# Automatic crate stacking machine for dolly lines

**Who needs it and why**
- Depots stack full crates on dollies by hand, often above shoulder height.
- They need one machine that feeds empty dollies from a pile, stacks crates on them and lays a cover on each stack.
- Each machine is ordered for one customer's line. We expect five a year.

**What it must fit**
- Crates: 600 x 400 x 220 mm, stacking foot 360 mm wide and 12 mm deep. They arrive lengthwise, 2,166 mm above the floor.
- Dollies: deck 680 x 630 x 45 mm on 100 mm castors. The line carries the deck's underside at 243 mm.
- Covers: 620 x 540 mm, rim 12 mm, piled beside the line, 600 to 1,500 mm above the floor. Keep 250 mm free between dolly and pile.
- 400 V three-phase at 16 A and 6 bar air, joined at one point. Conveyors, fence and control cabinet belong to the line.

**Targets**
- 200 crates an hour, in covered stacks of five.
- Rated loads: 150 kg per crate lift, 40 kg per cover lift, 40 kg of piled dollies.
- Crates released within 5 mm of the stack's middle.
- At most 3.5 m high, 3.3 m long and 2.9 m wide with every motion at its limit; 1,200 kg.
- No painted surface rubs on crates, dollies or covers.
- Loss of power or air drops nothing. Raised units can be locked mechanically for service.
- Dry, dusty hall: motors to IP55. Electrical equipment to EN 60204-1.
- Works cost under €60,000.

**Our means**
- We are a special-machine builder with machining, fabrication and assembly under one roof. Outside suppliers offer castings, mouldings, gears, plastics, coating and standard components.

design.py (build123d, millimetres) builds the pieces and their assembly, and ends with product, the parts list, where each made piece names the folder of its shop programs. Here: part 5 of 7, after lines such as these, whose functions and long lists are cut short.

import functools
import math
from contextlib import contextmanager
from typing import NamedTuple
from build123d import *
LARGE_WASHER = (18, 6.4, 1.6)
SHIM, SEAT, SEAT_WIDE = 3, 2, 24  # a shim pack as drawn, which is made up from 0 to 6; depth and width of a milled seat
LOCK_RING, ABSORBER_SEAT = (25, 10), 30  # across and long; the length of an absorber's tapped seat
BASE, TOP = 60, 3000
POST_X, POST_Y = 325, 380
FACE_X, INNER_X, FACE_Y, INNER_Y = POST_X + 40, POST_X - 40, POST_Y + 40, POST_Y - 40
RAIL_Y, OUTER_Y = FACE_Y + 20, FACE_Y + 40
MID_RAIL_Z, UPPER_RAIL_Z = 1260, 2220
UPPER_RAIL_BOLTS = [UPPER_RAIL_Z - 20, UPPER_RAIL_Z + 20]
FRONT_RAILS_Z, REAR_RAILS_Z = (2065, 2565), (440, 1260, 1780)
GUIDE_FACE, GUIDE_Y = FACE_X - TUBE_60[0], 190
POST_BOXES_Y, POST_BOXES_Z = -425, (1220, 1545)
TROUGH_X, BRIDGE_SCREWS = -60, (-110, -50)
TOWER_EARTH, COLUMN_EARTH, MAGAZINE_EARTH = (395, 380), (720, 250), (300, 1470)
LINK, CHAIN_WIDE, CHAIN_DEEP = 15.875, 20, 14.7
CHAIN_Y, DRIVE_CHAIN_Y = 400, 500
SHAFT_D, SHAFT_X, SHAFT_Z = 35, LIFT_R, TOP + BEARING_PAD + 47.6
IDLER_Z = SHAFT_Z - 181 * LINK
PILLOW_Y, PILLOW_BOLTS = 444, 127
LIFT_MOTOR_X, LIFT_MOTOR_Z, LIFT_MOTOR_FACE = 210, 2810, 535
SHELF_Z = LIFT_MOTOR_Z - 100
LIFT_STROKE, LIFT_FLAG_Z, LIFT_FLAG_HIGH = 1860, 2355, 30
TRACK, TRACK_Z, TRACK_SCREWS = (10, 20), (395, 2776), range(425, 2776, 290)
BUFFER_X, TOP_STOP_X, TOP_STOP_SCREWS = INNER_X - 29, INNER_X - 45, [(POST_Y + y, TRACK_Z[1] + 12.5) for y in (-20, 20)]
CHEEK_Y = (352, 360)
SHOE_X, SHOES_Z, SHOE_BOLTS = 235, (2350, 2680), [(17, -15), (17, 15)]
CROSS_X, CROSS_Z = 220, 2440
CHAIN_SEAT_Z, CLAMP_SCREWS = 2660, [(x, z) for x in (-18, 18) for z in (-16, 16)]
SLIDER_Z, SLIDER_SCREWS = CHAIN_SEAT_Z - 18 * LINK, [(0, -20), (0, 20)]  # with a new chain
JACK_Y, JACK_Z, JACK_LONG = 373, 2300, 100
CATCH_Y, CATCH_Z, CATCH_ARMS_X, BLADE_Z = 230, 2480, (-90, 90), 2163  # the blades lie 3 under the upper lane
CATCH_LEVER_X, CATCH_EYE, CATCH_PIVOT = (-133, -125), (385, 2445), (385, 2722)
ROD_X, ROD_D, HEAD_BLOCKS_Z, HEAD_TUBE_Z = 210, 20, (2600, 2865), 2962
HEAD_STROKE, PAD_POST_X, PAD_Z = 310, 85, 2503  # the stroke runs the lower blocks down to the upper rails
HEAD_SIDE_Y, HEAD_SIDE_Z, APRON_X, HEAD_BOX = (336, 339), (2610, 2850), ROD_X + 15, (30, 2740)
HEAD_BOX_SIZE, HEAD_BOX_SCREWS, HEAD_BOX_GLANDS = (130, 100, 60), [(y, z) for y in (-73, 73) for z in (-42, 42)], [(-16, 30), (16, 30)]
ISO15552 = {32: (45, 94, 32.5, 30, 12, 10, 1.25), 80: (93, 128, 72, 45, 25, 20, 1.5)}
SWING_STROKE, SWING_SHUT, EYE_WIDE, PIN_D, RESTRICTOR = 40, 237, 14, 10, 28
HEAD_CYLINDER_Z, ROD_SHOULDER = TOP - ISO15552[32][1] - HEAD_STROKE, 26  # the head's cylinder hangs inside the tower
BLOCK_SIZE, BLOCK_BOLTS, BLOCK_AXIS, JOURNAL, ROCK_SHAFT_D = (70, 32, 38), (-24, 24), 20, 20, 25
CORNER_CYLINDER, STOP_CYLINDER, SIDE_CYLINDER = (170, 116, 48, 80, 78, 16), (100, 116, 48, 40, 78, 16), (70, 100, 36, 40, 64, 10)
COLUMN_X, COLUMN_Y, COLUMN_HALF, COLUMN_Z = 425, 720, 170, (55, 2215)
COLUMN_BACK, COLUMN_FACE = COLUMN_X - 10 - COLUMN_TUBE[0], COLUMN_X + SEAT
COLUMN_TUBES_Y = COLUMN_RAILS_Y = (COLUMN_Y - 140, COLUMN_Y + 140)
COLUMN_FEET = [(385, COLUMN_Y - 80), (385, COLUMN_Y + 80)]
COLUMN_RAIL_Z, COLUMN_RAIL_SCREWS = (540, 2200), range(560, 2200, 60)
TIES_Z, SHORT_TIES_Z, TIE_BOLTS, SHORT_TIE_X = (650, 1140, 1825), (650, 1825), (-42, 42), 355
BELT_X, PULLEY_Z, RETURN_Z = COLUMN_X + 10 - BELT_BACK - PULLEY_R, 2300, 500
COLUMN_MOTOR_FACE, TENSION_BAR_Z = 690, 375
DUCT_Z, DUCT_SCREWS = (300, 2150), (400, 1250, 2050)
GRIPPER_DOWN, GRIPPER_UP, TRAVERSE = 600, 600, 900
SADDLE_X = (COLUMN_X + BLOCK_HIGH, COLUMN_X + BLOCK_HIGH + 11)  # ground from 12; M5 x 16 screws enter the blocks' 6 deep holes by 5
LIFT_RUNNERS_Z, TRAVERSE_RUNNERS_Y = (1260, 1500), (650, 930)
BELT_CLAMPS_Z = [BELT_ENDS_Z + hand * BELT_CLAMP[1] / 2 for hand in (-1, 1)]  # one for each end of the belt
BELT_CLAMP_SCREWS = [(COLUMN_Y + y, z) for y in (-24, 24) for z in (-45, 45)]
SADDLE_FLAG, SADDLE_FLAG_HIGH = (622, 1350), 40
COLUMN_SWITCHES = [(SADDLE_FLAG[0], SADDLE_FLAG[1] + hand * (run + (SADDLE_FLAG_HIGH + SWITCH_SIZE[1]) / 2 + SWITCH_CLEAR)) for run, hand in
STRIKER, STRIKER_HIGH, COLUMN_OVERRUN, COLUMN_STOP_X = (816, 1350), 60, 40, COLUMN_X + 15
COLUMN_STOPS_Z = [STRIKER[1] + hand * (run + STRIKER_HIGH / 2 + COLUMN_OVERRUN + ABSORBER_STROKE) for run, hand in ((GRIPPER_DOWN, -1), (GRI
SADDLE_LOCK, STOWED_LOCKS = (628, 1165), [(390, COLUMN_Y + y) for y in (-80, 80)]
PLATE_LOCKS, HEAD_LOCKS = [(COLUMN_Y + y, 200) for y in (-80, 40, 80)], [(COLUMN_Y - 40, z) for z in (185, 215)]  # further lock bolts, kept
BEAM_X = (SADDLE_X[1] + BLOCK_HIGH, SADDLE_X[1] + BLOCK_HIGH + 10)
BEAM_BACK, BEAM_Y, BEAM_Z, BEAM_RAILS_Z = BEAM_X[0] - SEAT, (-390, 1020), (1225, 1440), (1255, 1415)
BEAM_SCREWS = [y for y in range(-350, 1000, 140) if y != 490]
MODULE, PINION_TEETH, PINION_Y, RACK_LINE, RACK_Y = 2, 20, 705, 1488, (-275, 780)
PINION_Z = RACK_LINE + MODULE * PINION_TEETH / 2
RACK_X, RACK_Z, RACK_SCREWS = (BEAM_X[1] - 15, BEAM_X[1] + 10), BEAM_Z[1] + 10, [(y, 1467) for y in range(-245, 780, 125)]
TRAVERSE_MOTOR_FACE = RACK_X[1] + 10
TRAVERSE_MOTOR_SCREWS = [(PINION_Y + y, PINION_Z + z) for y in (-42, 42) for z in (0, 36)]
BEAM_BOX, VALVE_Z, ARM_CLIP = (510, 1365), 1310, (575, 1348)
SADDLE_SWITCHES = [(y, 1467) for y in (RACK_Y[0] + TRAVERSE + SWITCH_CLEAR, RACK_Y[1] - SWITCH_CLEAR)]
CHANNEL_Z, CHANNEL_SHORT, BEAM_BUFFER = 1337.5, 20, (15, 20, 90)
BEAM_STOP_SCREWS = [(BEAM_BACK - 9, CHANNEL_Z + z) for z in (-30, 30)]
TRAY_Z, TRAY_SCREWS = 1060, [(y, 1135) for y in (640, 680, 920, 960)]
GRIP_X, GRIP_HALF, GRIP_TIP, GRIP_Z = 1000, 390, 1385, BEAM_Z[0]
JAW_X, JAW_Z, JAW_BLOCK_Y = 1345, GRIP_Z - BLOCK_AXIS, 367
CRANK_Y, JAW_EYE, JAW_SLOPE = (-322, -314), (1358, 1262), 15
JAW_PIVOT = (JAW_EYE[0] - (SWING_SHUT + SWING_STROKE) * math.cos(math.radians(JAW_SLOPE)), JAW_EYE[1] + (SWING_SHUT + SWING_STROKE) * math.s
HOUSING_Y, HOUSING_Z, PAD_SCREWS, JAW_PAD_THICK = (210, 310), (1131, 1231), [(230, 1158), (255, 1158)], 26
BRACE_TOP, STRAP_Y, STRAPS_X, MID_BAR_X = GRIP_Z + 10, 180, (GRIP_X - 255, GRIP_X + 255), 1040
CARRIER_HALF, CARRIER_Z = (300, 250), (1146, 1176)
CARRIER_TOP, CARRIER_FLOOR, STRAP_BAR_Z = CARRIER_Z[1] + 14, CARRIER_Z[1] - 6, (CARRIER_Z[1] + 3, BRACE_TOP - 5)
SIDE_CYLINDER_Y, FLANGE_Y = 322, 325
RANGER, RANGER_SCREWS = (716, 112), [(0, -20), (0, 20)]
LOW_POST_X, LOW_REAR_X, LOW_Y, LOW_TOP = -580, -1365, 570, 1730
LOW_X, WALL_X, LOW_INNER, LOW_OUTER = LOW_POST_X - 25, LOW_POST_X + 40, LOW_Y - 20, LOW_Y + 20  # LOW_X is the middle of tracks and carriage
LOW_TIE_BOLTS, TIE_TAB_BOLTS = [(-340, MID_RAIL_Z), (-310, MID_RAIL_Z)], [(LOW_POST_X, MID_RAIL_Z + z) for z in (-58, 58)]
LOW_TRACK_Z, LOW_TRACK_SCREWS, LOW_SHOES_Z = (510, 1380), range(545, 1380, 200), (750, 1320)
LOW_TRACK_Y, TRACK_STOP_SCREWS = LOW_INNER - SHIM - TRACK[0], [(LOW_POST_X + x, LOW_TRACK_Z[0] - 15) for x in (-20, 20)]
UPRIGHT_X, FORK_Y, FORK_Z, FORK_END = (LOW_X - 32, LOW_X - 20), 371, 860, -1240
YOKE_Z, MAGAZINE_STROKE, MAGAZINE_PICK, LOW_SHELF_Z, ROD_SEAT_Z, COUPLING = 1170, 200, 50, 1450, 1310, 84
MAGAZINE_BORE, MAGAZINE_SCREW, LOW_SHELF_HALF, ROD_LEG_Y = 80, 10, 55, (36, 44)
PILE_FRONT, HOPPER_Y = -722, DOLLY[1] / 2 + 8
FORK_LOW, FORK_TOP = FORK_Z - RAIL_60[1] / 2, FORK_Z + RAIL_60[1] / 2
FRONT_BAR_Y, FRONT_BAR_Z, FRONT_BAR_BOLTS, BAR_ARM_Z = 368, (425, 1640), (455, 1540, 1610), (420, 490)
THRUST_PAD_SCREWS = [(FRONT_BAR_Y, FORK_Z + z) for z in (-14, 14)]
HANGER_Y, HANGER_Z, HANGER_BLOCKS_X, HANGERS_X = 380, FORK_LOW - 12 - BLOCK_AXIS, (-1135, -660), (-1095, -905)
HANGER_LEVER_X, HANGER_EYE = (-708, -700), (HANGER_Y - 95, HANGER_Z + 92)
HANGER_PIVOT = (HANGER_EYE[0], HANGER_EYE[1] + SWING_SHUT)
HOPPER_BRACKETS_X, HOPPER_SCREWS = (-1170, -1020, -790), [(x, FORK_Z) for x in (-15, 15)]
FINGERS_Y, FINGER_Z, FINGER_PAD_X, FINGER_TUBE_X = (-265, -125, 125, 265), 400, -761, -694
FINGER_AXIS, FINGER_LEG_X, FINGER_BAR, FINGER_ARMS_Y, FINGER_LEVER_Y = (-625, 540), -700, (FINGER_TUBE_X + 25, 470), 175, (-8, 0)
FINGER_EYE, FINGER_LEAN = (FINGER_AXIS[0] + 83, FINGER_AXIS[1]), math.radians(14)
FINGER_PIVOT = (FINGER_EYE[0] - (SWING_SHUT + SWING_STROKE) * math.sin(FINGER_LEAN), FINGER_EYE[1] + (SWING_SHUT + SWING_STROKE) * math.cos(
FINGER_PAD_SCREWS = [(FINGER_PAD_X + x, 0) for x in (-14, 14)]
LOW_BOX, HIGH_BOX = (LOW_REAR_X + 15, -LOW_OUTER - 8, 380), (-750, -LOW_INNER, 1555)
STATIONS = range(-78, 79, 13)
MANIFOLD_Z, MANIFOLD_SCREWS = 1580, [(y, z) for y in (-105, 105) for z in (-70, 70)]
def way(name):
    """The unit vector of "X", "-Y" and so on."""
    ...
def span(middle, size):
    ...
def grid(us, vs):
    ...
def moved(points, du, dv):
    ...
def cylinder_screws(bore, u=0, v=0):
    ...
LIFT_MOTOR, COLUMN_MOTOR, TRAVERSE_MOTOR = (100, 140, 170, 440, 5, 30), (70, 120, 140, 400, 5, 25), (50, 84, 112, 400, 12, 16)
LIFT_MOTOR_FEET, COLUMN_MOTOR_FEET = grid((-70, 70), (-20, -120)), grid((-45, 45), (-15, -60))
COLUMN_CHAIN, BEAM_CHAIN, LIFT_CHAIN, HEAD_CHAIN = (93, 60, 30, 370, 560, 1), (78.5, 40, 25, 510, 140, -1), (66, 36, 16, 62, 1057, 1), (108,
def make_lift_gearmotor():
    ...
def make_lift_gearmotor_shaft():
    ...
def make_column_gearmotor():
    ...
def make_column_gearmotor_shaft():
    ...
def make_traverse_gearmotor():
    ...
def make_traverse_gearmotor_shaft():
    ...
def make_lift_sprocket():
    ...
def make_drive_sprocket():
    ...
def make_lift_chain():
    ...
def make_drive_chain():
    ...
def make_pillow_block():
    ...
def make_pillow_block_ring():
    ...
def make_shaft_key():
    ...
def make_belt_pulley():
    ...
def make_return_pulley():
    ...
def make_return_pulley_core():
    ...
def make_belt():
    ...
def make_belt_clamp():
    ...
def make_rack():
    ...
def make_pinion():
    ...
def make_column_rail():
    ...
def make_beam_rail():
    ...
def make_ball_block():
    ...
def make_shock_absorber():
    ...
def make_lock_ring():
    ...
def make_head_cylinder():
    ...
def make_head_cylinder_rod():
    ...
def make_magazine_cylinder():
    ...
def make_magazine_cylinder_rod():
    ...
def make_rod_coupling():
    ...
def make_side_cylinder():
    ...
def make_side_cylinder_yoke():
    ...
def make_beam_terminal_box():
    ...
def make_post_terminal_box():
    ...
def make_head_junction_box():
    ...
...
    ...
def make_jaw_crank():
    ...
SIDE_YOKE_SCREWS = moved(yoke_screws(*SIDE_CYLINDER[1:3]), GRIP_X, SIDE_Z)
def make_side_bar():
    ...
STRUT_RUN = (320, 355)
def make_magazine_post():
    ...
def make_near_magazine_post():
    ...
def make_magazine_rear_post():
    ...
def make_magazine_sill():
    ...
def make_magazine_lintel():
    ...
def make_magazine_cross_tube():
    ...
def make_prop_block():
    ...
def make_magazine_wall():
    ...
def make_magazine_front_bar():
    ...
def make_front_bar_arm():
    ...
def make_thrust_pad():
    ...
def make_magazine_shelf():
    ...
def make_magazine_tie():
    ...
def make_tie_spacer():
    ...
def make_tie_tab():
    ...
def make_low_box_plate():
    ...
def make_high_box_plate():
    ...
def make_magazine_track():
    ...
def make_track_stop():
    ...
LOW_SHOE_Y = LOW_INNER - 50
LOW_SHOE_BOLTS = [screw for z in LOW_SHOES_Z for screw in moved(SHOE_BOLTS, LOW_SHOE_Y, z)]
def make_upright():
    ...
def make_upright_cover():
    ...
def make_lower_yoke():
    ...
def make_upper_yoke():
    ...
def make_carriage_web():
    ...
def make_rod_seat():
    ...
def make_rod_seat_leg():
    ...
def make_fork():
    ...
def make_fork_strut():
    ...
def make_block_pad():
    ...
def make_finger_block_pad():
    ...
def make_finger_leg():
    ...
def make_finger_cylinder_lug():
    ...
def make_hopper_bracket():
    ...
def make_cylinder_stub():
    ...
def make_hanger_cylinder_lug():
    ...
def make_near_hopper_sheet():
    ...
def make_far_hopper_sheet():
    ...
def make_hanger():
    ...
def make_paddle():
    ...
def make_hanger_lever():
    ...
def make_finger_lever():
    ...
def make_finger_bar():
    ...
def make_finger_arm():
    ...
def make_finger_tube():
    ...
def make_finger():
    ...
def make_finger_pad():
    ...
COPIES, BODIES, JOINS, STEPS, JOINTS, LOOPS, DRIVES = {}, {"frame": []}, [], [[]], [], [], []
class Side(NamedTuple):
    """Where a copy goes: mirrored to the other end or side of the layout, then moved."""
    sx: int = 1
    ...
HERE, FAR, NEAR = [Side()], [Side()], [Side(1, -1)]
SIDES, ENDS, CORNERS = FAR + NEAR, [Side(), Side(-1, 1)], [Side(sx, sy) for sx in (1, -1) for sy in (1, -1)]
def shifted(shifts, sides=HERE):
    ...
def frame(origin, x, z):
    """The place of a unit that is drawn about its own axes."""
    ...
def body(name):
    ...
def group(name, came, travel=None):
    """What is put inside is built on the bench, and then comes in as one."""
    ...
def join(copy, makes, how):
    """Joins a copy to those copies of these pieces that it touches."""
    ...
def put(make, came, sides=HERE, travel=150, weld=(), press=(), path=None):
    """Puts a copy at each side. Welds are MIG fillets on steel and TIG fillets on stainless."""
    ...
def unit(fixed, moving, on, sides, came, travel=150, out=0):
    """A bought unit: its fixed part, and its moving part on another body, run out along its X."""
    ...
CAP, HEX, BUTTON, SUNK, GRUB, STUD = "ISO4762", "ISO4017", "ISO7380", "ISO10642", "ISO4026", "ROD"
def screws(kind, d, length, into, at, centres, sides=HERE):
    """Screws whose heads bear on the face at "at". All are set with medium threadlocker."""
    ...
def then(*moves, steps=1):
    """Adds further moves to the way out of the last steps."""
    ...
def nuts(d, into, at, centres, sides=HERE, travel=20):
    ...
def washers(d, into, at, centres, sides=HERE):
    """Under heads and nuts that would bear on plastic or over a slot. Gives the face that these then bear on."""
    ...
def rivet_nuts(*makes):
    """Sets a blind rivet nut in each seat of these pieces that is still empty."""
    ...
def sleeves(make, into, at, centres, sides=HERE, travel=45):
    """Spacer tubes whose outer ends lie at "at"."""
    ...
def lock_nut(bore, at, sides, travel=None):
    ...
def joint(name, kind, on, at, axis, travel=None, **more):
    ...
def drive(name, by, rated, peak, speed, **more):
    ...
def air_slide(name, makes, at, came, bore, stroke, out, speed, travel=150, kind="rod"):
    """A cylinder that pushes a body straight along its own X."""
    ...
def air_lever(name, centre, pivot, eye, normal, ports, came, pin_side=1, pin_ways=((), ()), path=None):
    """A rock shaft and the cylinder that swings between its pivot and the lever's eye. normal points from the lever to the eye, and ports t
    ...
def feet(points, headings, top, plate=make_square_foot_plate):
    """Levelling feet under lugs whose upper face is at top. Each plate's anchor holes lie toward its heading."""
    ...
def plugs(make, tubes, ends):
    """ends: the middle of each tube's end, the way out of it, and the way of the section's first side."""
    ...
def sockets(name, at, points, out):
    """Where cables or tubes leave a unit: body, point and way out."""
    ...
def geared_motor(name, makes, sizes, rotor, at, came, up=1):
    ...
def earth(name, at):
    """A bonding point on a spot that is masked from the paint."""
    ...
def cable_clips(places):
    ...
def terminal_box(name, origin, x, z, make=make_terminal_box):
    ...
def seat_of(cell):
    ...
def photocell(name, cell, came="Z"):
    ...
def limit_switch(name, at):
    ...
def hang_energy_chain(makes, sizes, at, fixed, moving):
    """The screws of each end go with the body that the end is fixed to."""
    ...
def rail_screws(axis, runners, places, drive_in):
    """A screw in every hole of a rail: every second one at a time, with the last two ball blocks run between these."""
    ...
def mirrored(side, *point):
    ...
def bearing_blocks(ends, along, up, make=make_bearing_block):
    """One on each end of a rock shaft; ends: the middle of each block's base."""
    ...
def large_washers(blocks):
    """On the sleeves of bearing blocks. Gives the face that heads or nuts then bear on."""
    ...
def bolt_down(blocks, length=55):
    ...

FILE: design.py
def build_lift():
    with group("lift carriage", "Z", 1000), body("stack lift"):
        put(make_cheek, "Y")
        put(make_carriage_tube, "-Y", ENDS, weld=[make_cheek])
        put(make_cheek, "Y", NEAR, weld=[make_carriage_tube])
        put(make_chain_seat, "Y", shifted([(0, 0, CHAIN_SEAT_Z)], SIDES), weld=[make_cheek])
        put(make_jack_lug, "Y", SIDES, weld=[make_cheek])
        put(make_carriage_rib, "Y", CORNERS, weld=[make_cheek])
        put(make_catch_cylinder_lug, "Y", SIDES, weld=[make_cheek])
        put(make_lift_flag, "-Y", weld=[make_cheek])
        put(make_rim_cell_tab, "Y", weld=[make_cheek])
        rivet_nuts(make_carriage_tube)
        for make, sy in ((make_floating_shoe, 1), (make_slide_shoe, -1)):
            put(make, "X", [frame((sx * SHOE_X, sy * POST_Y, z), Vector(sx, 0, 0), "Z")[0] for sx in (1, -1) for z in SHOES_Z])
        bolts = [screw for z in SHOES_Z for screw in moved(SHOE_BOLTS, SHOE_X, z)]
        sleeves(make_shoe_sleeve, "-Y", POST_Y + 20, bolts, CORNERS)
        put(make_shoe_cover, "Y", CORNERS)
        screws(HEX, 8, 55, "-Y", POST_Y + 26, bolts, CORNERS)
        sliders = shifted([(0, 0, SLIDER_Z)], SIDES)
        put(make_chain_slider, "Y", sliders, 60)
        put(make_slider_plate, "-Y", sliders, 60)
        screws(HEX, 8, 35, "Y", CHEEK_Y[0] - 6, SLIDER_SCREWS, sliders)
        for side, name in zip(SIDES, ("far chain jack", "near chain jack")):
            with group(name, "-Z", 60):
                screws(HEX, 10, JACK_LONG, "Z", SLIDER_Z - 30 - JACK_LONG, [(0, JACK_Y)], [side])
                nuts(10, "Z", JACK_Z, [(0, JACK_Y)], [side], 60)
                STEPS[-1][-1]["from"] = way("Z")
        photocell("rim photocell", RIM_CELL)
        for side, name in zip(SIDES, ("far catch", "near catch")):
            with group(name, [Vector(0, -side.sy * 70, 0), Vector(0, 0, 600)]):
                with body(name):
                    put(make_short_rock_shaft, "Z", frame(mirrored(side, 0, CATCH_Y, CATCH_Z), "Z", "X"))
                    put(make_catch_arm, "X", shifted([(x, 0, 0) for x in CATCH_ARMS_X], [side]), 350, weld=[make_short_rock_shaft])
                    put(make_catch_blade, "-Z", [side], weld=[make_catch_arm])
                    put(make_side_guide, "-Y", [side], weld=[make_catch_arm, make_catch_blade])
                    put(make_catch_lever, "-X", [side], weld=[make_short_rock_shaft])
                blocks = bearing_blocks([mirrored(side, x, CATCH_Y, CATCH_Z - BLOCK_AXIS) for x in (-CROSS_X, CROSS_X)], "Y", "Z")
            bolt_down(blocks)
            x = CATCH_LEVER_X[0] - EYE_WIDE / 2
            air_lever(name, *(mirrored(side, x, *point) for point in ((CATCH_Y, CATCH_Z), CATCH_PIVOT, CATCH_EYE)), way("-X"), way("X"), side.way(way("Y")))
    joint("stack lift", "slide", "frame", (0, 0, CROSS_Z), "Z", (-LIFT_STROKE, 0))
    for corner in CORNERS:
        with group(f"top stop {len(COPIES.get('Top stop', [])) + 1}", "Z", 300):
            put(make_top_stop, "Z", [corner])
            put(make_buffer, "Z", frame(mirrored(corner, BUFFER_X, POST_Y, TRACK_Z[1]), "X", "-Z"), 20)
    screws(CAP, 6, 60, "X", TOP_STOP_X, TOP_STOP_SCREWS, CORNERS)

    with body("hold-down"):
        with group("hold-down head", "Z", 600):
            put(make_head_tube, "Z", ENDS[:1])
            put(make_head_side, "-X", SIDES, weld=[make_head_tube])
            put(make_head_tube, "X", ENDS[1:], weld=[make_head_side])
            put(make_head_leg, "Y", CORNERS, weld=[make_head_tube])
            put(make_head_side_rib, "Z", shifted([(0, 0, HEAD_SIDE_Z[1] - 20)], SIDES), weld=[make_head_side])
            put(make_head_bridge, "Z", weld=[make_head_tube])
            put(make_pad_post, "-Z", ENDS, weld=[make_head_bridge])
            put(make_head_rod_seat, "-Z", weld=[make_pad_post])
            put(make_hold_down_pad, "-Z", weld=[make_pad_post])
            put(make_photocell_pad, "Z", seat_of(HEAD_CELL), weld=[make_pad_post])
            put(make_head_apron, "X", weld=[make_head_tube])
            photocell("head photocell", HEAD_CELL)
        put(make_head_chain_bracket, "-Y")
        screws(CAP, 5, 10, "Y", -LEG_Y[1] - 4, HEAD_BRACKET_SCREWS)
        put(make_head_block, "Y", shifted([(0, 0, z) for z in HEAD_BLOCKS_Z], CORNERS))
        bolts = grid(span(ROD_X, 40), HEAD_BLOCKS_Z)
        sleeves(make_head_sleeve, "-Y", OUTER_Y - 10, bolts, CORNERS)
        screws(CAP, 6, 45, "-Y", washers(6, "-Y", OUTER_Y - 10, bolts, CORNERS), bolts, CORNERS)
    hang_energy_chain((make_head_energy_chain, make_head_chain_end), HEAD_CHAIN, frame(HEAD_CHAIN_AT, "X", "-Y"), "frame", "hold-down")
    put(make_guide_rod, "Z", CORNERS, 850)
    sleeves(make_rod_sleeve, "-Y", OUTER_Y, grid([ROD_X], UPPER_RAIL_BOLTS), CORNERS, 15)
    sleeves(make_rod_sleeve, "Y", FACE_Y, grid([ROD_X], UPPER_RAIL_BOLTS), CORNERS, 55)
    screws(HEX, 6, 50, "-Y", OUTER_Y, grid([ROD_X], UPPER_RAIL_BOLTS), CORNERS)
    nuts(6, "Y", FACE_Y, grid([ROD_X], UPPER_RAIL_BOLTS), CORNERS, 52)
    at = frame((0, 0, HEAD_CYLINDER_Z), "-Z", "X")
    with group("hold-down cylinder", "Z", 500):
        put(make_cylinder_bridge, "Z")
        air_slide("hold-down", (make_head_cylinder, make_head_cylinder_rod), at, "-Z", 32, HEAD_STROKE, 0, 400, 100)
        JOINTS[-1]["after"] = {"stack lift": -HEAD_STROKE}
        screws(CAP, 6, 20, "-Z", TOP + 10, cylinder_screws(32))
    screws(HEX, 6, 25, "-Z", TOP + 10, grid(BRIDGE_SCREWS, (-RAIL_Y, RAIL_Y)))
    with body("hold-down"):
        lock_nut(32, ROD_SHOULDER + 10, at)
        then((0, -130, 0), (0, 0, 600))

    def on_shaft(y, out):
        return frame((SHAFT_X, y, SHAFT_Z), "Z", out)

    def keyed_sprocket(y, hub, came, travel):
        put(make_shaft_key, "X", on_shaft(y, hub), 20)
        put(make_lift_sprocket, came, on_shaft(y, hub), travel)
        screws(GRUB, 8, 16, "-Y", SHAFT_D / 2 + 16, [(0, 19)], on_shaft(y, hub))

    with group("lift shaft", "Z", 200):
        with body("lift shaft"):
            put(make_lift_shaft, "Z")
            keyed_sprocket(CHAIN_Y, "-Y", "-Z", 200)
            keyed_sprocket(-CHAIN_Y, "Y", "-Z", 200)
        for sy in (1, -1):
            at = frame((SHAFT_X, sy * PILLOW_Y, SHAFT_Z), Vector(-sy, 0, 0), Vector(0, sy, 0))
            unit(make_pillow_block, make_pillow_block_ring, "lift shaft", at, Vector(0, sy, 0))
            with body("lift shaft"):
                screws(GRUB, 6, 6, "-Y", SHAFT_D / 2 + 6, [(0, 20.5)], at)
        with body("lift shaft"):
            keyed_sprocket(DRIVE_CHAIN_Y, "Y", "Z", 80)
    bolts = grid(span(SHAFT_X, PILLOW_BOLTS), (-PILLOW_Y, PILLOW_Y))
    screws(HEX, 14, 35, "-Z", washers(14, "-Z", SHAFT_Z - 29.6, bolts), bolts)
    joint("lift shaft", "hinge", "frame", (SHAFT_X, 0, SHAFT_Z), "Y")
    with group("lift drive", [Vector(0, 0, 5), Vector(0, 300, 0)]):
        motor = geared_motor("lift motor", (make_lift_gearmotor, make_lift_gearmotor_shaft), LIFT_MOTOR, "lift motor", frame((LIFT_MOTOR_X, LIFT_MOTOR_FACE, LIFT_MOTOR_Z), "-X", "-Y"), "Z", up=-1)
        with body("lift motor"):
            at = frame((LIFT_MOTOR_X, DRIVE_CHAIN_Y, LIFT_MOTOR_Z), "-X", "Y")
            put(make_drive_sprocket, "-Z", at, 60)
            screws(GRUB, 8, 12, "-Y", LIFT_MOTOR[5] / 2 + 12, [(0, 19)], at)
    bolts = [(LIFT_MOTOR_X + x, LIFT_MOTOR_FACE - z) for x, z in LIFT_MOTOR_FEET]
    screws(HEX, 10, 25, "Z", washers(10, "Z", SHELF_Z - 8, bolts), bolts)
    joint("lift motor", "hinge", "frame", (LIFT_MOTOR_X, DRIVE_CHAIN_Y, LIFT_MOTOR_Z), "Y")
    drive("stack lift", motor, 3300, 6000, 400, brake=True)  # 1.5 kW at 0.4 m/s
    put(make_drive_chain, "threaded", frame((LIFT_MOTOR_X, DRIVE_CHAIN_Y, LIFT_MOTOR_Z), Vector(SHAFT_X - LIFT_MOTOR_X, 0, SHAFT_Z - LIFT_MOTOR_Z), "Y"))
    put(make_lift_chain, "threaded", [frame((SHAFT_X, sy * CHAIN_Y, IDLER_Z), "Z", Vector(0, sy, 0))[0] for sy in (1, -1)])
    with body("stack lift"):
        clamps = shifted([(0, 0, z) for z in (CHAIN_SEAT_Z, SLIDER_Z)], SIDES)
        sleeves(make_clamp_sleeve, "-Y", CHAIN_Y + CHAIN_WIDE / 2, CLAMP_SCREWS, clamps)
        put(make_chain_clamp, "Y", clamps, 40)
        screws(SUNK, 6, 45, "-Y", CHAIN_Y + CHAIN_WIDE / 2 + 6, CLAMP_SCREWS, clamps)
    hang_energy_chain((make_lift_energy_chain, make_lift_chain_end), LIFT_CHAIN, frame(LIFT_CHAIN_AT, "-Y", "-X"), "frame", "stack lift")
    then((0, 0, 80), (0, 200, 0))
    STEPS[-1][-2] = {"put": STEPS[-1][-2]["put"], "path": [Vector(0, -50, 0), Vector(-90, 0, 0), Vector(0, 200, 0)]}
    with group("front guides", [Vector(-52, 0, 0), Vector(0, 0, 1400)]):
        put(make_stop_sheet, "X")
        put(make_front_guide, "X", SIDES, weld=[make_stop_sheet])
        put(make_photocell_pad, "Z", seat_of(GUIDE_CELL), weld=[make_front_guide])
        rivet_nuts(make_front_guide)
    for end, name in zip(CORNERS[2:], ("far rear guide", "near rear guide")):
        with group(name, [Vector(10, 0, 0), Vector(0, 0, 2800)]):
            put(make_rear_guide, "Z", [end])
            put(make_stack_corner_guide, "X", [Side(1, end.sy)], weld=[make_rear_guide])
            rivet_nuts(make_rear_guide)
    for rails, ends in ((FRONT_RAILS_Z, SIDES), (REAR_RAILS_Z, CORNERS[2:])):
        sleeves(make_small_sleeve, "-X", FACE_X + 40, grid([GUIDE_Y], rails), ends)
        screws(HEX, 6, 55, "-X", FACE_X + 40, grid([GUIDE_Y], rails), ends)
    photocell("stack photocell", GUIDE_CELL, "-X")
    with body("hold-down"):
        at = frame((APRON_X + 3, *HEAD_BOX), "Y", "X")
        put(make_head_junction_box, "Z", at, 200)
        screws(BUTTON, 4, 8, "-Z", 4, HEAD_BOX_SCREWS, at)
        sockets("head box", at, [(-HEAD_BOX_SIZE[0] / 2 - 10, *gland) for gland in HEAD_BOX_GLANDS], "-X")
    for z, name in zip(POST_BOXES_Z, ("lower post box", "upper post box")):
        terminal_box(name, (FACE_X + 8, POST_BOXES_Y, z), "Y", "X", make_post_terminal_box)


def build_column():
    tubes = [make_inner_column_tube, make_outer_column_tube]
    tie_foot = shifted([(-POST_X, 0, z) for z in TIES_Z] + [(SHORT_TIE_X - 10, 0, z) for z in SHORT_TIES_Z])
    with group("column", "Y", 500):
        put(make_column_plate, "X")
        for make in tubes:
            put(make, "-X", weld=[make_column_plate])
        put(make_column_base, "-Z", weld=[*tubes, make_column_plate])
        put(make_column_cap, "Z", weld=[make_inner_column_tube, make_column_plate])
        put(make_column_tube_cap, "Z", weld=[make_outer_column_tube])
        put(make_tension_bar, "-X", weld=[*tubes, make_column_plate])
        put(make_rail_stop, "X", shifted([(0, 0, z + hand * (LOCK_RING[1] + ABSORBER_SEAT / 2)) for z, hand in zip(COLUMN_STOPS_Z, (-1, 1))]), weld=[make_column_plate])
        put(make_long_tie, "X", [frame((COLUMN_BACK, COLUMN_TUBES_Y[1], z), Vector(-TIE_RUN[0], -TIE_RUN[1], 0), "Z")[0] for z in TIES_Z], weld=[make_outer_column_tube])
        put(make_short_tie, "-Y", shifted([(0, 0, z) for z in SHORT_TIES_Z]), weld=[make_inner_column_tube])
        put(make_tie_foot, "-Y", tie_foot, weld=[make_long_tie, make_short_tie])
        rivet_nuts(*tubes)
        put(make_cable_duct, "-X", travel=60)
        screws(BUTTON, 6, 16, "X", COLUMN_BACK - 1, grid(COLUMN_TUBES_Y[:1], DUCT_SCREWS))
    earth("column earth", frame((COLUMN_X - 10, *COLUMN_EARTH), "-Z", "-X"))
    screws(HEX, 8, 25, "-Y", FACE_Y + 8, grid([0], TIE_BOLTS), tie_foot)
    feet(COLUMN_FEET, (0, 0), COLUMN_Z[0], make_foot_plate)
    screws(BUTTON, 8, 10, "-X", COLUMN_FACE, PLATE_SCREWS)
    screws(HEX, 16, 120, "-Z", TENSION_BAR_Z + 15, STOWED_LOCKS)
    screws(HEX, 16, 120, "-X", COLUMN_FACE, PLATE_LOCKS)
    screws(HEX, 8, 55, "-X", COLUMN_FACE, HEAD_LOCKS)
    column_stops = [frame((COLUMN_STOP_X, STRIKER[0], z), "Y", out)[0] for z, out in zip(COLUMN_STOPS_Z, ("Z", "-Z"))]
    put(make_shock_absorber, "Z", column_stops, 90)
    put(make_lock_ring, "Z", shifted([(0, 0, -LOCK_RING[1])], column_stops), 40)
    for y in COLUMN_RAILS_Y:
        with group(f"column guide at {y}", "X", 100):
            put(make_column_rail, "Z", frame((COLUMN_X, y, COLUMN_RAIL_Z[0]), "Z", "X"))
            with body("gripper lift"):
                for z in LIFT_RUNNERS_Z:
                    put(make_ball_block, "X", frame((COLUMN_X, y, z), "Z", "X"), COLUMN_RAIL_Z[1] - z + 50)
        rail_screws("Z", LIFT_RUNNERS_Z, COLUMN_RAIL_SCREWS, lambda row: screws(CAP, 5, 16, "-X", COLUMN_X + 9, grid([y], row)))
    for (y, z), name, across in zip(COLUMN_SWITCHES, ("lower column switch", "upper column switch"), ("-Y", "Y")):
        limit_switch(name, frame((COLUMN_FACE, y, z), across, "X"))

    with group("column drive", "Z", 200):
        motor = geared_motor("column motor", (make_column_gearmotor, make_column_gearmotor_shaft), COLUMN_MOTOR, "belt pulley", frame((BELT_X, COLUMN_MOTOR_FACE, PULLEY_Z), "-X", "Y"), "Z")
        with body("belt pulley"):
            at = frame((BELT_X, COLUMN_Y, PULLEY_Z), "-X", "Y")
            put(make_belt_pulley, "Z", at, 70)
            screws(GRUB, 6, 12, "-Y", COLUMN_MOTOR[5] / 2 + 12, [(0, -24)], at)
    for pair in (COLUMN_MOTOR_SCREWS[:2], COLUMN_MOTOR_SCREWS[2:]):
        screws(CAP, 8, 25, "Z", COLUMN_Z[1], pair)
    joint("belt pulley", "hinge", "frame", (BELT_X, COLUMN_Y, PULLEY_Z), "Y")
    screws(HEX, 10, 65, "Z", TENSION_BAR_Z, [(BELT_X, COLUMN_Y)])
    nuts(10, "-Z", TENSION_BAR_Z + 15, [(BELT_X, COLUMN_Y)], travel=70)
    nuts(10, "Z", RETURN_Z - 80, [(BELT_X, COLUMN_Y)], travel=40)
    STEPS[-1][-1]["from"] = way("Z")
    with group("belt tensioner", "Z", 100):
        put(make_pulley_fork, "Z")
        unit(make_return_pulley_core, make_return_pulley, "return pulley", frame((BELT_X, COLUMN_Y, RETURN_Z), "Z", "Y"), "Z")
        screws(HEX, 12, 65, "-Y", COLUMN_Y + 26, [(BELT_X, RETURN_Z)])
        nuts(12, "Y", COLUMN_Y - 26, [(BELT_X, RETURN_Z)])
    joint("return pulley", "hinge", "frame", (BELT_X, COLUMN_Y, RETURN_Z), "Y")
    put(make_belt, "threaded", frame((BELT_X, COLUMN_Y, RETURN_Z), "Z", "Y"))
    brackets = shifted([(0, 0, z) for z in GUTTER_BRACKETS_Z])
    with group("chain gutter", "Y", 150):
        put(make_chain_gutter, "Y")
        put(make_gutter_bracket, "-X", brackets, 80)
        screws(BUTTON, 6, 20, "-X", GUTTER_FACE, GUTTER_SCREWS, brackets)
        nuts(6, "X", GUTTER_FACE - 8, GUTTER_SCREWS, brackets)
    screws(HEX, 6, 16, "X", COLUMN_BACK - 4, GUTTER_BRACKET_SCREWS, brackets)
    at = frame((COLUMN_BACK, COLUMN_TUBES_Y[0], CONNECTOR_Z), "-Y", "-X")
    put(make_base_connector, "Z", at)
    sockets("connector top", at, [(x, 62, z) for x, z in CONNECTOR_ENTRIES], "Y")
    sockets("connector bottom", at, [(x, -62, z) for x, z in CONNECTOR_ENTRIES], "-Y")
    screws(CAP, 6, 20, "-Z", 5, CONNECTOR_SCREWS, at)

    with body("gripper lift"):
        clamps = shifted([(0, 0, z) for z in BELT_CLAMPS_Z])
        put(make_belt_spacer, "X", clamps)
        with group("saddle", "X", 150):
            put(make_saddle, "X")
            put(make_saddle_flag, "-X")
            screws(BUTTON, 5, 20, "-X", SADDLE_X[1], FLAG_SCREWS)
            put(make_striker, "-X")
            screws(BUTTON, 8, 25, "-X", SADDLE_X[1], STRIKER_SCREWS)
            put(make_ball_block, "-Z", [frame((BEAM_X[0], y, z), "Y", "-X")[0] for y in TRAVERSE_RUNNERS_Y for z in BEAM_RAILS_Z], 40)
            screws(CAP, 5, 16, "X", SADDLE_X[0], TRAVERSE_RUNNER_SCREWS)
        screws(CAP, 5, 16, "-X", SADDLE_X[1], LIFT_RUNNER_SCREWS)
        # The clamps are reached from behind the column, so the belt is changed with the beam in place
        put(make_belt_clamp, "-X", clamps, path=[(-30, 0, 0), (0, -65, 0), (-150, 0, 0)])
        screws(CAP, 8, 50, "X", SADDLE_X[0] - 40, BELT_CLAMP_SCREWS, clamps)
        put(make_chain_tray, "X")
        screws(BUTTON, 6, 12, "-X", SADDLE_X[1] + 4, TRAY_SCREWS)
        for at, name, across in zip(SADDLE_SWITCHES, ("outer traverse switch", "inner traverse switch"), ("-Z", "Z")):
            limit_switch(name, frame((SADDLE_X[1], *at), across, "X"))
    hang_energy_chain((make_column_energy_chain, make_column_chain_end), COLUMN_CHAIN, frame(COLUMN_CHAIN_AT, "X", "-Y"), "frame", "gripper lift")
    joint("gripper lift", "slide", "frame", (COLUMN_X, COLUMN_Y, SADDLE_FLAG[1]), "Z", (-GRIPPER_DOWN, GRIPPER_UP))
    drive("gripper lift", motor, 1950, 3500, 500, brake=True)  # 1.1 kW at 0.5 m/s

def build_gripper():
    turned = [Side(), Side(-1, -1, Pos(2 * GRIP_X, 0, 0))]
    arms, (root, tip) = [make_near_arm, make_far_arm], ARM_SLOPE
    beam_ends = [Side(1, sy, Pos(0, y, 0)) for sy, y in zip((-1, 1), BEAM_Y)]
    slope = Vector(tip[0] - root[0], 0, tip[1] - root[1]).normalized()
    with group("traverse beam", "-Y", 500), body("traverse"):
        put(make_beam_plate, "X")
        put(make_beam_channel, "-X", weld=[make_beam_plate])
        put(make_rack_ledge, "Z", weld=[make_beam_plate])
        put(make_rack_back, "Z", weld=[make_rack_ledge])
        put(make_channel_cap, "-X", beam_ends, weld=[make_beam_plate, make_beam_channel])
        put(make_beam_chain_anchor, "-Z", weld=[make_beam_plate])
        for arm in arms:
            put(arm, "X", weld=[make_beam_plate])
        put(make_cross_brace, "Z", travel=300, weld=arms)
        put(make_jaw_cylinder_lug, "Z", turned, weld=[make_cross_brace])
        put(make_arm_strap, "Z", [frame((root[0], sy * (GRIP_HALF - 15), root[1]), slope, slope.cross(way("Y")))[0] for sy in (1, -1)], weld=arms)
        put(make_rack, "Z")
        screws(CAP, 6, 25, "-X", RACK_X[1] - 7, RACK_SCREWS)
        put(make_beam_rail, "Z", [frame((BEAM_X[0], BEAM_Y[0], z), "Y", "-X")[0] for z in BEAM_RAILS_Z], 40)
        screws(HEX, 6, 20, "-X", BEAM_X[1], grid(BEAM_SCREWS, BEAM_RAILS_Z))
        terminal_box("beam box", (BEAM_X[1], *BEAM_BOX), "Y", "X", make_beam_terminal_box)
        for sy in (1, -1):
            cable_clips(frame((ARM_CLIP[0], sy * (GRIP_HALF - 5), ARM_CLIP[1]), "Z", Vector(0, -sy, 0)))
            then((0, -sy * 80, 0), (0, 0, 200), steps=2)
        at = frame((BEAM_X[1], 0, VALVE_Z), "Y", "X")
        put(make_gripper_valve, "Z", at)
        screws(CAP, 4, 35, "-Z", 26, grid([0], span(0, 32)), at)
        sockets("gripper valve", at, [(x, 34, 13) for x in VALVE_PORTS], "Y")
        sockets("gripper valve inlet", at, [(VALVE_PORTS[-1], -34, 13)], "-Y")
        sockets("gripper valve coils", at, [(87, 0, 14)], "X")
        with group("middle bar", "Z", 20):
            put(make_middle_bar, "Z")
            rivet_nuts(make_middle_bar)
        screws(BUTTON, 6, 20, "Z", BRACE_TOP - 5, MID_BAR_SCREWS)
        for side, name in zip(SIDES, ("far side bar", "near side bar")):
            at = frame(mirrored(side, GRIP_X, SIDE_CYLINDER_Y, SIDE_Z), side.way(way("-Y")), "-Z")
            air_slide(name, (make_side_cylinder, make_side_cylinder_yoke), at, "-Z", 20, SIDE_CYLINDER[3], 0, 200, kind="guided")
            screws(CAP, 6, 12, "-Z", GRIP_Z + 5, SIDE_SCREWS, [side])
            with body(name):
                put(make_side_bar, "-Y", [side], 50)
                screws(BUTTON, 6, 16, "Y", SIDE_CYLINDER_Y - 22, SIDE_YOKE_SCREWS, [side])
        with group("rear bar", "Z", 150):
            put(make_rear_bar, "Z")
            put(make_sensor_strap, "Z", weld=[make_rear_bar])
            rivet_nuts(make_rear_bar)
        at = shifted([(*RANGER, BRACE_TOP + 34)])
        put(make_distance_sensor, "Z", at, 30)
        screws(CAP, 4, 30, "-Z", 26, RANGER_SCREWS, at)
        sockets("distance sensor", at, [(0, -37, 13)], "-Y")
        put(make_front_bar, "Z")
        with group("carrier", "-Z", 150):
            put(make_carrier_frame, "Z")
            sleeves(make_carrier_sleeve, "-Z", CARRIER_Z[1], STRAP_SCREWS, travel=30)
            put(make_hook_strap, "Z", SIDES)
            put(make_strap_bar, "Z", SIDES)
            sleeves(make_strap_spacer, "-Z", STRAP_BAR_Z[1], STRAP_SCREWS, travel=60)
        under = CARRIER_FLOOR - LARGE_WASHER[2]
        sleeves(make_large_washer, "Z", under, STRAP_SCREWS)
        screws(CAP, 6, 80, "Z", under, STRAP_SCREWS[:2])
        screws(CAP, 6, 75, "Z", under, STRAP_SCREWS[2:])
        for end, name in zip(turned, ("front jaw", "rear jaw")):
            pair = [end, Side(end.sx, -end.sy, end.place)]
            with group(name, "-Z", 200):
                with body(name):
                    put(make_long_rock_shaft, "Z", frame(mirrored(end, JAW_X, 0, JAW_Z), "Z", "Y"))
                    put(make_left_jaw_housing, "-Y", [end], 200, weld=[make_long_rock_shaft])
                    put(make_right_jaw_housing, "Y", [end], 200, weld=[make_long_rock_shaft])
                    put(make_jaw_crank, "-Y", [end], weld=[make_long_rock_shaft])
                    put(make_jaw_pad, "-Z", pair)
                    sleeves(make_sleeve_nut, "X", GRIP_TIP - 3 - JAW_PAD_THICK, PAD_SCREWS, pair, 30)
                    screws(HEX, 6, 25, "-X", GRIP_TIP, PAD_SCREWS, pair)
                blocks = bearing_blocks([mirrored(end, JAW_X, y, GRIP_Z) for y in (-JAW_BLOCK_Y, JAW_BLOCK_Y)], "X", "-Z")
            for at in blocks:
                screws(HEX, 6, 50, "Z", -5, grid(BLOCK_BOLTS, [0]), [at])
                then((0, 0, 45), (0, -at.point(Vector()).Y / 2, 0))
            nuts(6, "-Z", large_washers(blocks), grid(BLOCK_BOLTS, [0]), blocks)
            y = CRANK_Y[0] - EYE_WIDE / 2
            through_window = [[(0, 0, up), (0, 120, 0)] if name == "rear jaw" else () for up in (-45, 40)]
            air_lever(name, *(mirrored(end, x, y, z) for x, z in ((JAW_X, JAW_Z), JAW_PIVOT, JAW_EYE)), end.way(way("-Y")), way("Z"), way("Z"), pin_ways=through_window)
    with body("traverse"):
        for end, name in zip(beam_ends, ("near traverse stop", "far traverse stop")):
            with group(name, [end.way(Vector(0, 200, 0))]):
                put(make_beam_stop, "Y", [end])
                pad = put(make_beam_buffer, "Z", frame(mirrored(end, SADDLE_X[0] + 2 + BEAM_BUFFER[0] / 2, -8, CHANNEL_Z), "X", end.way(way("-Y"))), 30)
                join(pad, [make_beam_stop], "glue")
        screws(CAP, 6, 20, "-Y", 0, BEAM_STOP_SCREWS, beam_ends)
    with body("gripper lift"):
        put(make_motor_mount, "Z")
        with group("traverse drive", "X", 150):
            at = frame((TRAVERSE_MOTOR_FACE, PINION_Y, PINION_Z), "Y", "-X")
            motor = geared_motor("traverse motor", (make_traverse_gearmotor, make_traverse_gearmotor_shaft), TRAVERSE_MOTOR, "pinion", at, "X", up=-1)
            with body("pinion"):
                put(make_pinion, "Z", at, 60)
                screws(GRUB, 5, 8, "-Y", TRAVERSE_MOTOR[5] / 2 + 8, [(0, 41)], at)
        screws(CAP, 6, 150, "-X", TRAVERSE_MOTOR_FACE + TRAVERSE_MOTOR[1], TRAVERSE_MOTOR_SCREWS)
        hang_energy_chain((make_beam_energy_chain, make_beam_chain_end), BEAM_CHAIN, frame(BEAM_CHAIN_AT, "-Z", "-X"), "gripper lift", "traverse")
    joint("traverse", "slide", "gripper lift", (BEAM_X[0], COLUMN_Y, SADDLE_FLAG[1]), "Y", (0, TRAVERSE))
    joint("pinion", "hinge", "gripper lift", (TRAVERSE_MOTOR_FACE, PINION_Y, PINION_Z), "X")
    drive("traverse", motor, 600, 1200, 500, brake=True)  # 0.37 kW at 0.5 m/s


def build_magazine():
    posts = [make_magazine_post, make_near_magazine_post, make_magazine_rear_post]
    with group("dolly magazine", "-X", 700):
        put(make_magazine_wall, "X")
        for make in posts[:2]:
            put(make, "-X", weld=[make_magazine_wall])
        put(make_magazine_lintel, "-X", SIDES, weld=[*posts[:2], make_magazine_wall])
        put(make_magazine_rear_post, "-Z", SIDES, weld=[make_magazine_lintel])
        put(make_magazine_sill, "-Z", SIDES, weld=posts)
        put(make_magazine_cross_tube, "Z", weld=[make_magazine_lintel])
        put(make_prop_block, "Z", SIDES, weld=[make_magazine_cross_tube])
        put(make_front_bar_arm, "X", SIDES, weld=posts)
        put(make_magazine_shelf, "-X", weld=[make_magazine_wall])
        put(make_low_box_plate, "-Y", weld=[make_magazine_rear_post])
        put(make_high_box_plate, "Y", weld=[make_magazine_lintel])
        low_feet = [(x, sy * LOW_Y) for x in (LOW_POST_X + 78, LOW_REAR_X - 78) for sy in (1, -1)]
        put(make_foot_lug, "-Z", [frame((x, y, 0), "X" if x > LOW_X else "-X", "Z")[0] for x, y in low_feet], weld=[make_magazine_sill])
        plugs(make_rail_plug, [make_magazine_sill], [((x, sy * LOW_Y, BASE + 40), out, "Y") for sy in (1, -1) for x, out in ((WALL_X + 10, "X"), (LOW_REAR_X - 50, "-X"))])
        plugs(make_rail_plug, [make_magazine_lintel], [((LOW_REAR_X - 40, sy * LOW_Y, LOW_TOP - 40), "-X", "Y") for sy in (1, -1)])
        rivet_nuts(*posts[:2])
        sleeves(make_shim_pack, "Y", LOW_INNER - SHIM, grid([LOW_X], LOW_TRACK_SCREWS), SIDES, 20)
        put(make_magazine_track, "-Y", SIDES, 60)
        screws(SUNK, 6, 25, "Y", LOW_TRACK_Y, grid([LOW_X], LOW_TRACK_SCREWS), SIDES)
        with body("magazine lift"):
            with group("magazine carriage", "-X", 300):
                put(make_lower_yoke, "X")
                put(make_upright, "-X", SIDES, weld=[make_lower_yoke])
                put(make_upper_yoke, "X", weld=[make_upright])
                put(make_rod_seat_leg, "Z", SIDES, weld=[make_upper_yoke])
                put(make_rod_seat, "Z", weld=[make_rod_seat_leg])
                put(make_fork, "-X", SIDES, weld=[make_upright])
                slope = Vector(-STRUT_RUN[0], 0, -STRUT_RUN[1])
                put(make_fork_strut, "Z", [frame((UPRIGHT_X[0], sy * FORK_Y, FORK_TOP + STRUT_RUN[1]), slope, "-Y")[0] for sy in (1, -1)], 60, weld=[make_upright, make_fork])
                put(make_block_pad, "-Z", shifted([(x, 0, 0) for x in HANGER_BLOCKS_X], SIDES), weld=[make_fork])
                put(make_carriage_web, "-X", SIDES, weld=[make_lower_yoke, make_upper_yoke])
                put(make_finger_leg, "-Z", SIDES, weld=[make_carriage_web])
                put(make_finger_block_pad, "X", SIDES, weld=[make_finger_leg])
                put(make_finger_cylinder_lug, "-Z", weld=[make_lower_yoke])
                put(make_hopper_bracket, "-Y", shifted([(x, 0, 0) for x in HOPPER_BRACKETS_X], SIDES), weld=[make_fork])
                put(make_cylinder_stub, "-X", SIDES, weld=[make_upper_yoke])
                put(make_hanger_cylinder_lug, "-X", SIDES, weld=[make_cylinder_stub])
                plugs(make_fork_plug, [make_fork], [((FORK_END, sy * FORK_Y, FORK_Z), "-X", "Y") for sy in (1, -1)])
                rivet_nuts(make_lower_yoke)
                put(make_thrust_pad, "X", SIDES)
                screws(SUNK, 6, 65, "-X", WALL_X + 7.5, THRUST_PAD_SCREWS, SIDES)
                with group("finger frame", "-Z", 200):
                    with body("fingers"):
                        put(make_short_rock_shaft, "Z", frame((FINGER_AXIS[0], 0, FINGER_AXIS[1]), "Z", "Y"))
                        put(make_finger_lever, "-Y", travel=300, weld=[make_short_rock_shaft])
                        put(make_finger_arm, "Y", SIDES, weld=[make_short_rock_shaft])
                        put(make_finger_bar, "-X", weld=[make_finger_arm])
                        fingers = shifted([(0, y, 0) for y in FINGERS_Y])
                        put(make_finger_tube, "-X", fingers, weld=[make_finger_bar])
                        put(make_finger, "-X", fingers, weld=[make_finger_tube])
                        put(make_finger_pad, "Z", fingers)
                        screws(SUNK, 6, 30, "-Z", FINGER_Z + 22, FINGER_PAD_SCREWS, fingers)
                    blocks = bearing_blocks([(FINGER_AXIS[0], y, FINGER_AXIS[1] + BLOCK_AXIS) for y in (-CROSS_X, CROSS_X)], "X", "-Z", make_black_bearing_block)
                bolt_down(blocks, 50)
                y = FINGER_LEVER_Y[0] - EYE_WIDE / 2
                air_lever("fingers", *(Vector(x, y, z) for x, z in (FINGER_AXIS, FINGER_PIVOT, FINGER_EYE)), way("-Y"), way("-Y"), way("X"))
                for side, name in zip(SIDES, ("far hanger", "near hanger")):
                    with group(name, [Vector(0, 0, -20), Vector(-600, 0, 0)]):
                        with body(name):
                            put(make_hanger_shaft, "Z", frame(mirrored(side, sum(HANGER_BLOCKS_X) / 2, HANGER_Y, HANGER_Z), "Z", "X"))
                            put(make_hanger, "X", shifted([(x, 0, 0) for x in HANGERS_X], [side]), 480, weld=[make_hanger_shaft])
                            put(make_paddle, "-Z", [side], weld=[make_hanger])
                            put(make_hanger_lever, "X", [side], weld=[make_hanger_shaft])
                        blocks = bearing_blocks([mirrored(side, x, HANGER_Y, HANGER_Z + BLOCK_AXIS) for x in HANGER_BLOCKS_X], "Y", "-Z", make_black_bearing_block)
                    bolt_down(blocks, 50)
                    x, past_web = HANGER_LEVER_X[1] + EYE_WIDE / 2, [Vector(0, -side.sy * 46, 0), Vector(-700, 0, 0)]
                    air_lever(name, *(mirrored(side, x, *point) for point in ((HANGER_Y, HANGER_Z), HANGER_PIVOT, HANGER_EYE)), way("X"), way("X"), side.way(way("-Y")), pin_ways=((), past_web), path=past_web)
                put(make_far_hopper_sheet, "-X", travel=500)
                put(make_near_hopper_sheet, "-X", travel=500)
                screws(BUTTON, 6, 12, "Y", HOPPER_Y, HOPPER_SCREWS, shifted([(x, 0, 0) for x in HOPPER_BRACKETS_X], SIDES))
            for z, came in zip(LOW_SHOES_Z, ("-Z", "Z")):
                put(make_slide_shoe, came, [frame((LOW_X, sy * LOW_SHOE_Y, z), Vector(0, sy, 0), "Z")[0] for sy in (1, -1)], 300)
            sleeves(make_shoe_sleeve, "-X", LOW_X + 20, LOW_SHOE_BOLTS, SIDES)
            put(make_upright_cover, "X", SIDES)
            screws(HEX, 8, 55, "-X", LOW_X + 26, LOW_SHOE_BOLTS, SIDES)
        put(make_track_stop, "-Y", SIDES, 60)
        screws(CAP, 6, 45, "Y", LOW_INNER - 30, TRACK_STOP_SCREWS, SIDES)
        for side, name in zip(SIDES, ("far front bar", "near front bar")):
            with group(name, "X", 100):
                put(make_magazine_front_bar, "X", [side])
                rivet_nuts(make_magazine_front_bar)
        for bolts in (FRONT_BAR_BOLTS[:1], FRONT_BAR_BOLTS[1:]):
            screws(HEX, 6, 25, "X", WALL_X, grid([FRONT_BAR_Y], bolts), SIDES)
        at, seat = frame((LOW_X, 0, LOW_SHELF_Z), "-Z", "Y"), frame((LOW_X, 0, ROD_SEAT_Z), "-Z", "Y")
        nut = ISO15552[MAGAZINE_BORE][5] / 2
        with group("magazine cylinder", "Z", 200):
            air_slide("magazine lift", (make_magazine_cylinder, make_magazine_cylinder_rod), at, "Z", MAGAZINE_BORE, MAGAZINE_STROKE, 0, 200)
            with body("magazine lift"):
                lock_nut(MAGAZINE_BORE, -COUPLING - nut, seat, travel=50)
                put(make_rod_coupling, "X", seat, 40)
        screws(CAP, MAGAZINE_SCREW, 25, "Z", LOW_SHELF_Z - 10, cylinder_screws(MAGAZINE_BORE, LOW_X))
        with body("magazine lift"):
            for under in (12, 12 + nut):
                lock_nut(MAGAZINE_BORE, under, seat)
                then((100, 0, 0))
        at = frame((WALL_X + 8, 0, MANIFOLD_Z), "Y", "X")
        put(make_valve_terminal, "Z", at)
        sockets("valve terminal", at, [(x, -112, z) for x in STATIONS for z in (25, 50)], "-Y")
        screws(CAP, 6, 12, "-Z", 4, MANIFOLD_SCREWS, at)
        earth("magazine earth", frame((WALL_X + 8, *MAGAZINE_EARTH), "-Z", "X"))
        terminal_box("low magazine box", LOW_BOX, "X", "-Y")
        terminal_box("high magazine box", HIGH_BOX, "X", "-Y")
    for side, name in zip(SIDES, ("far magazine tie", "near magazine tie")):
        with group(name, [side.way(Vector(0, 150, 0))]):
            put(make_magazine_tie, "Y", [side])
            put(make_tie_spacer, "-Y", [side], weld=[make_magazine_tie])
            put(make_tie_tab, "-Y", shifted([(x, 0, z) for x, z in TIE_TAB_BOLTS], [side]), weld=[make_magazine_tie])
            plugs(make_rail_plug, [make_magazine_tie], [((x, side.sy * (LOW_OUTER + 20), MID_RAIL_Z), out, "Y") for x, out in ((-275, "X"), (LOW_POST_X - 45, "-X"))])
    screws(HEX, 8, 30, "-Y", LOW_OUTER + 12, TIE_TAB_BOLTS, SIDES)
    sleeves(make_large_sleeve, "-Y", LOW_OUTER + 40, LOW_TIE_BOLTS, SIDES)
    screws(HEX, 8, 160, "-Y", LOW_OUTER + 40, LOW_TIE_BOLTS, SIDES)
    feet(low_feet, (90, -90, 180, 180), BASE)
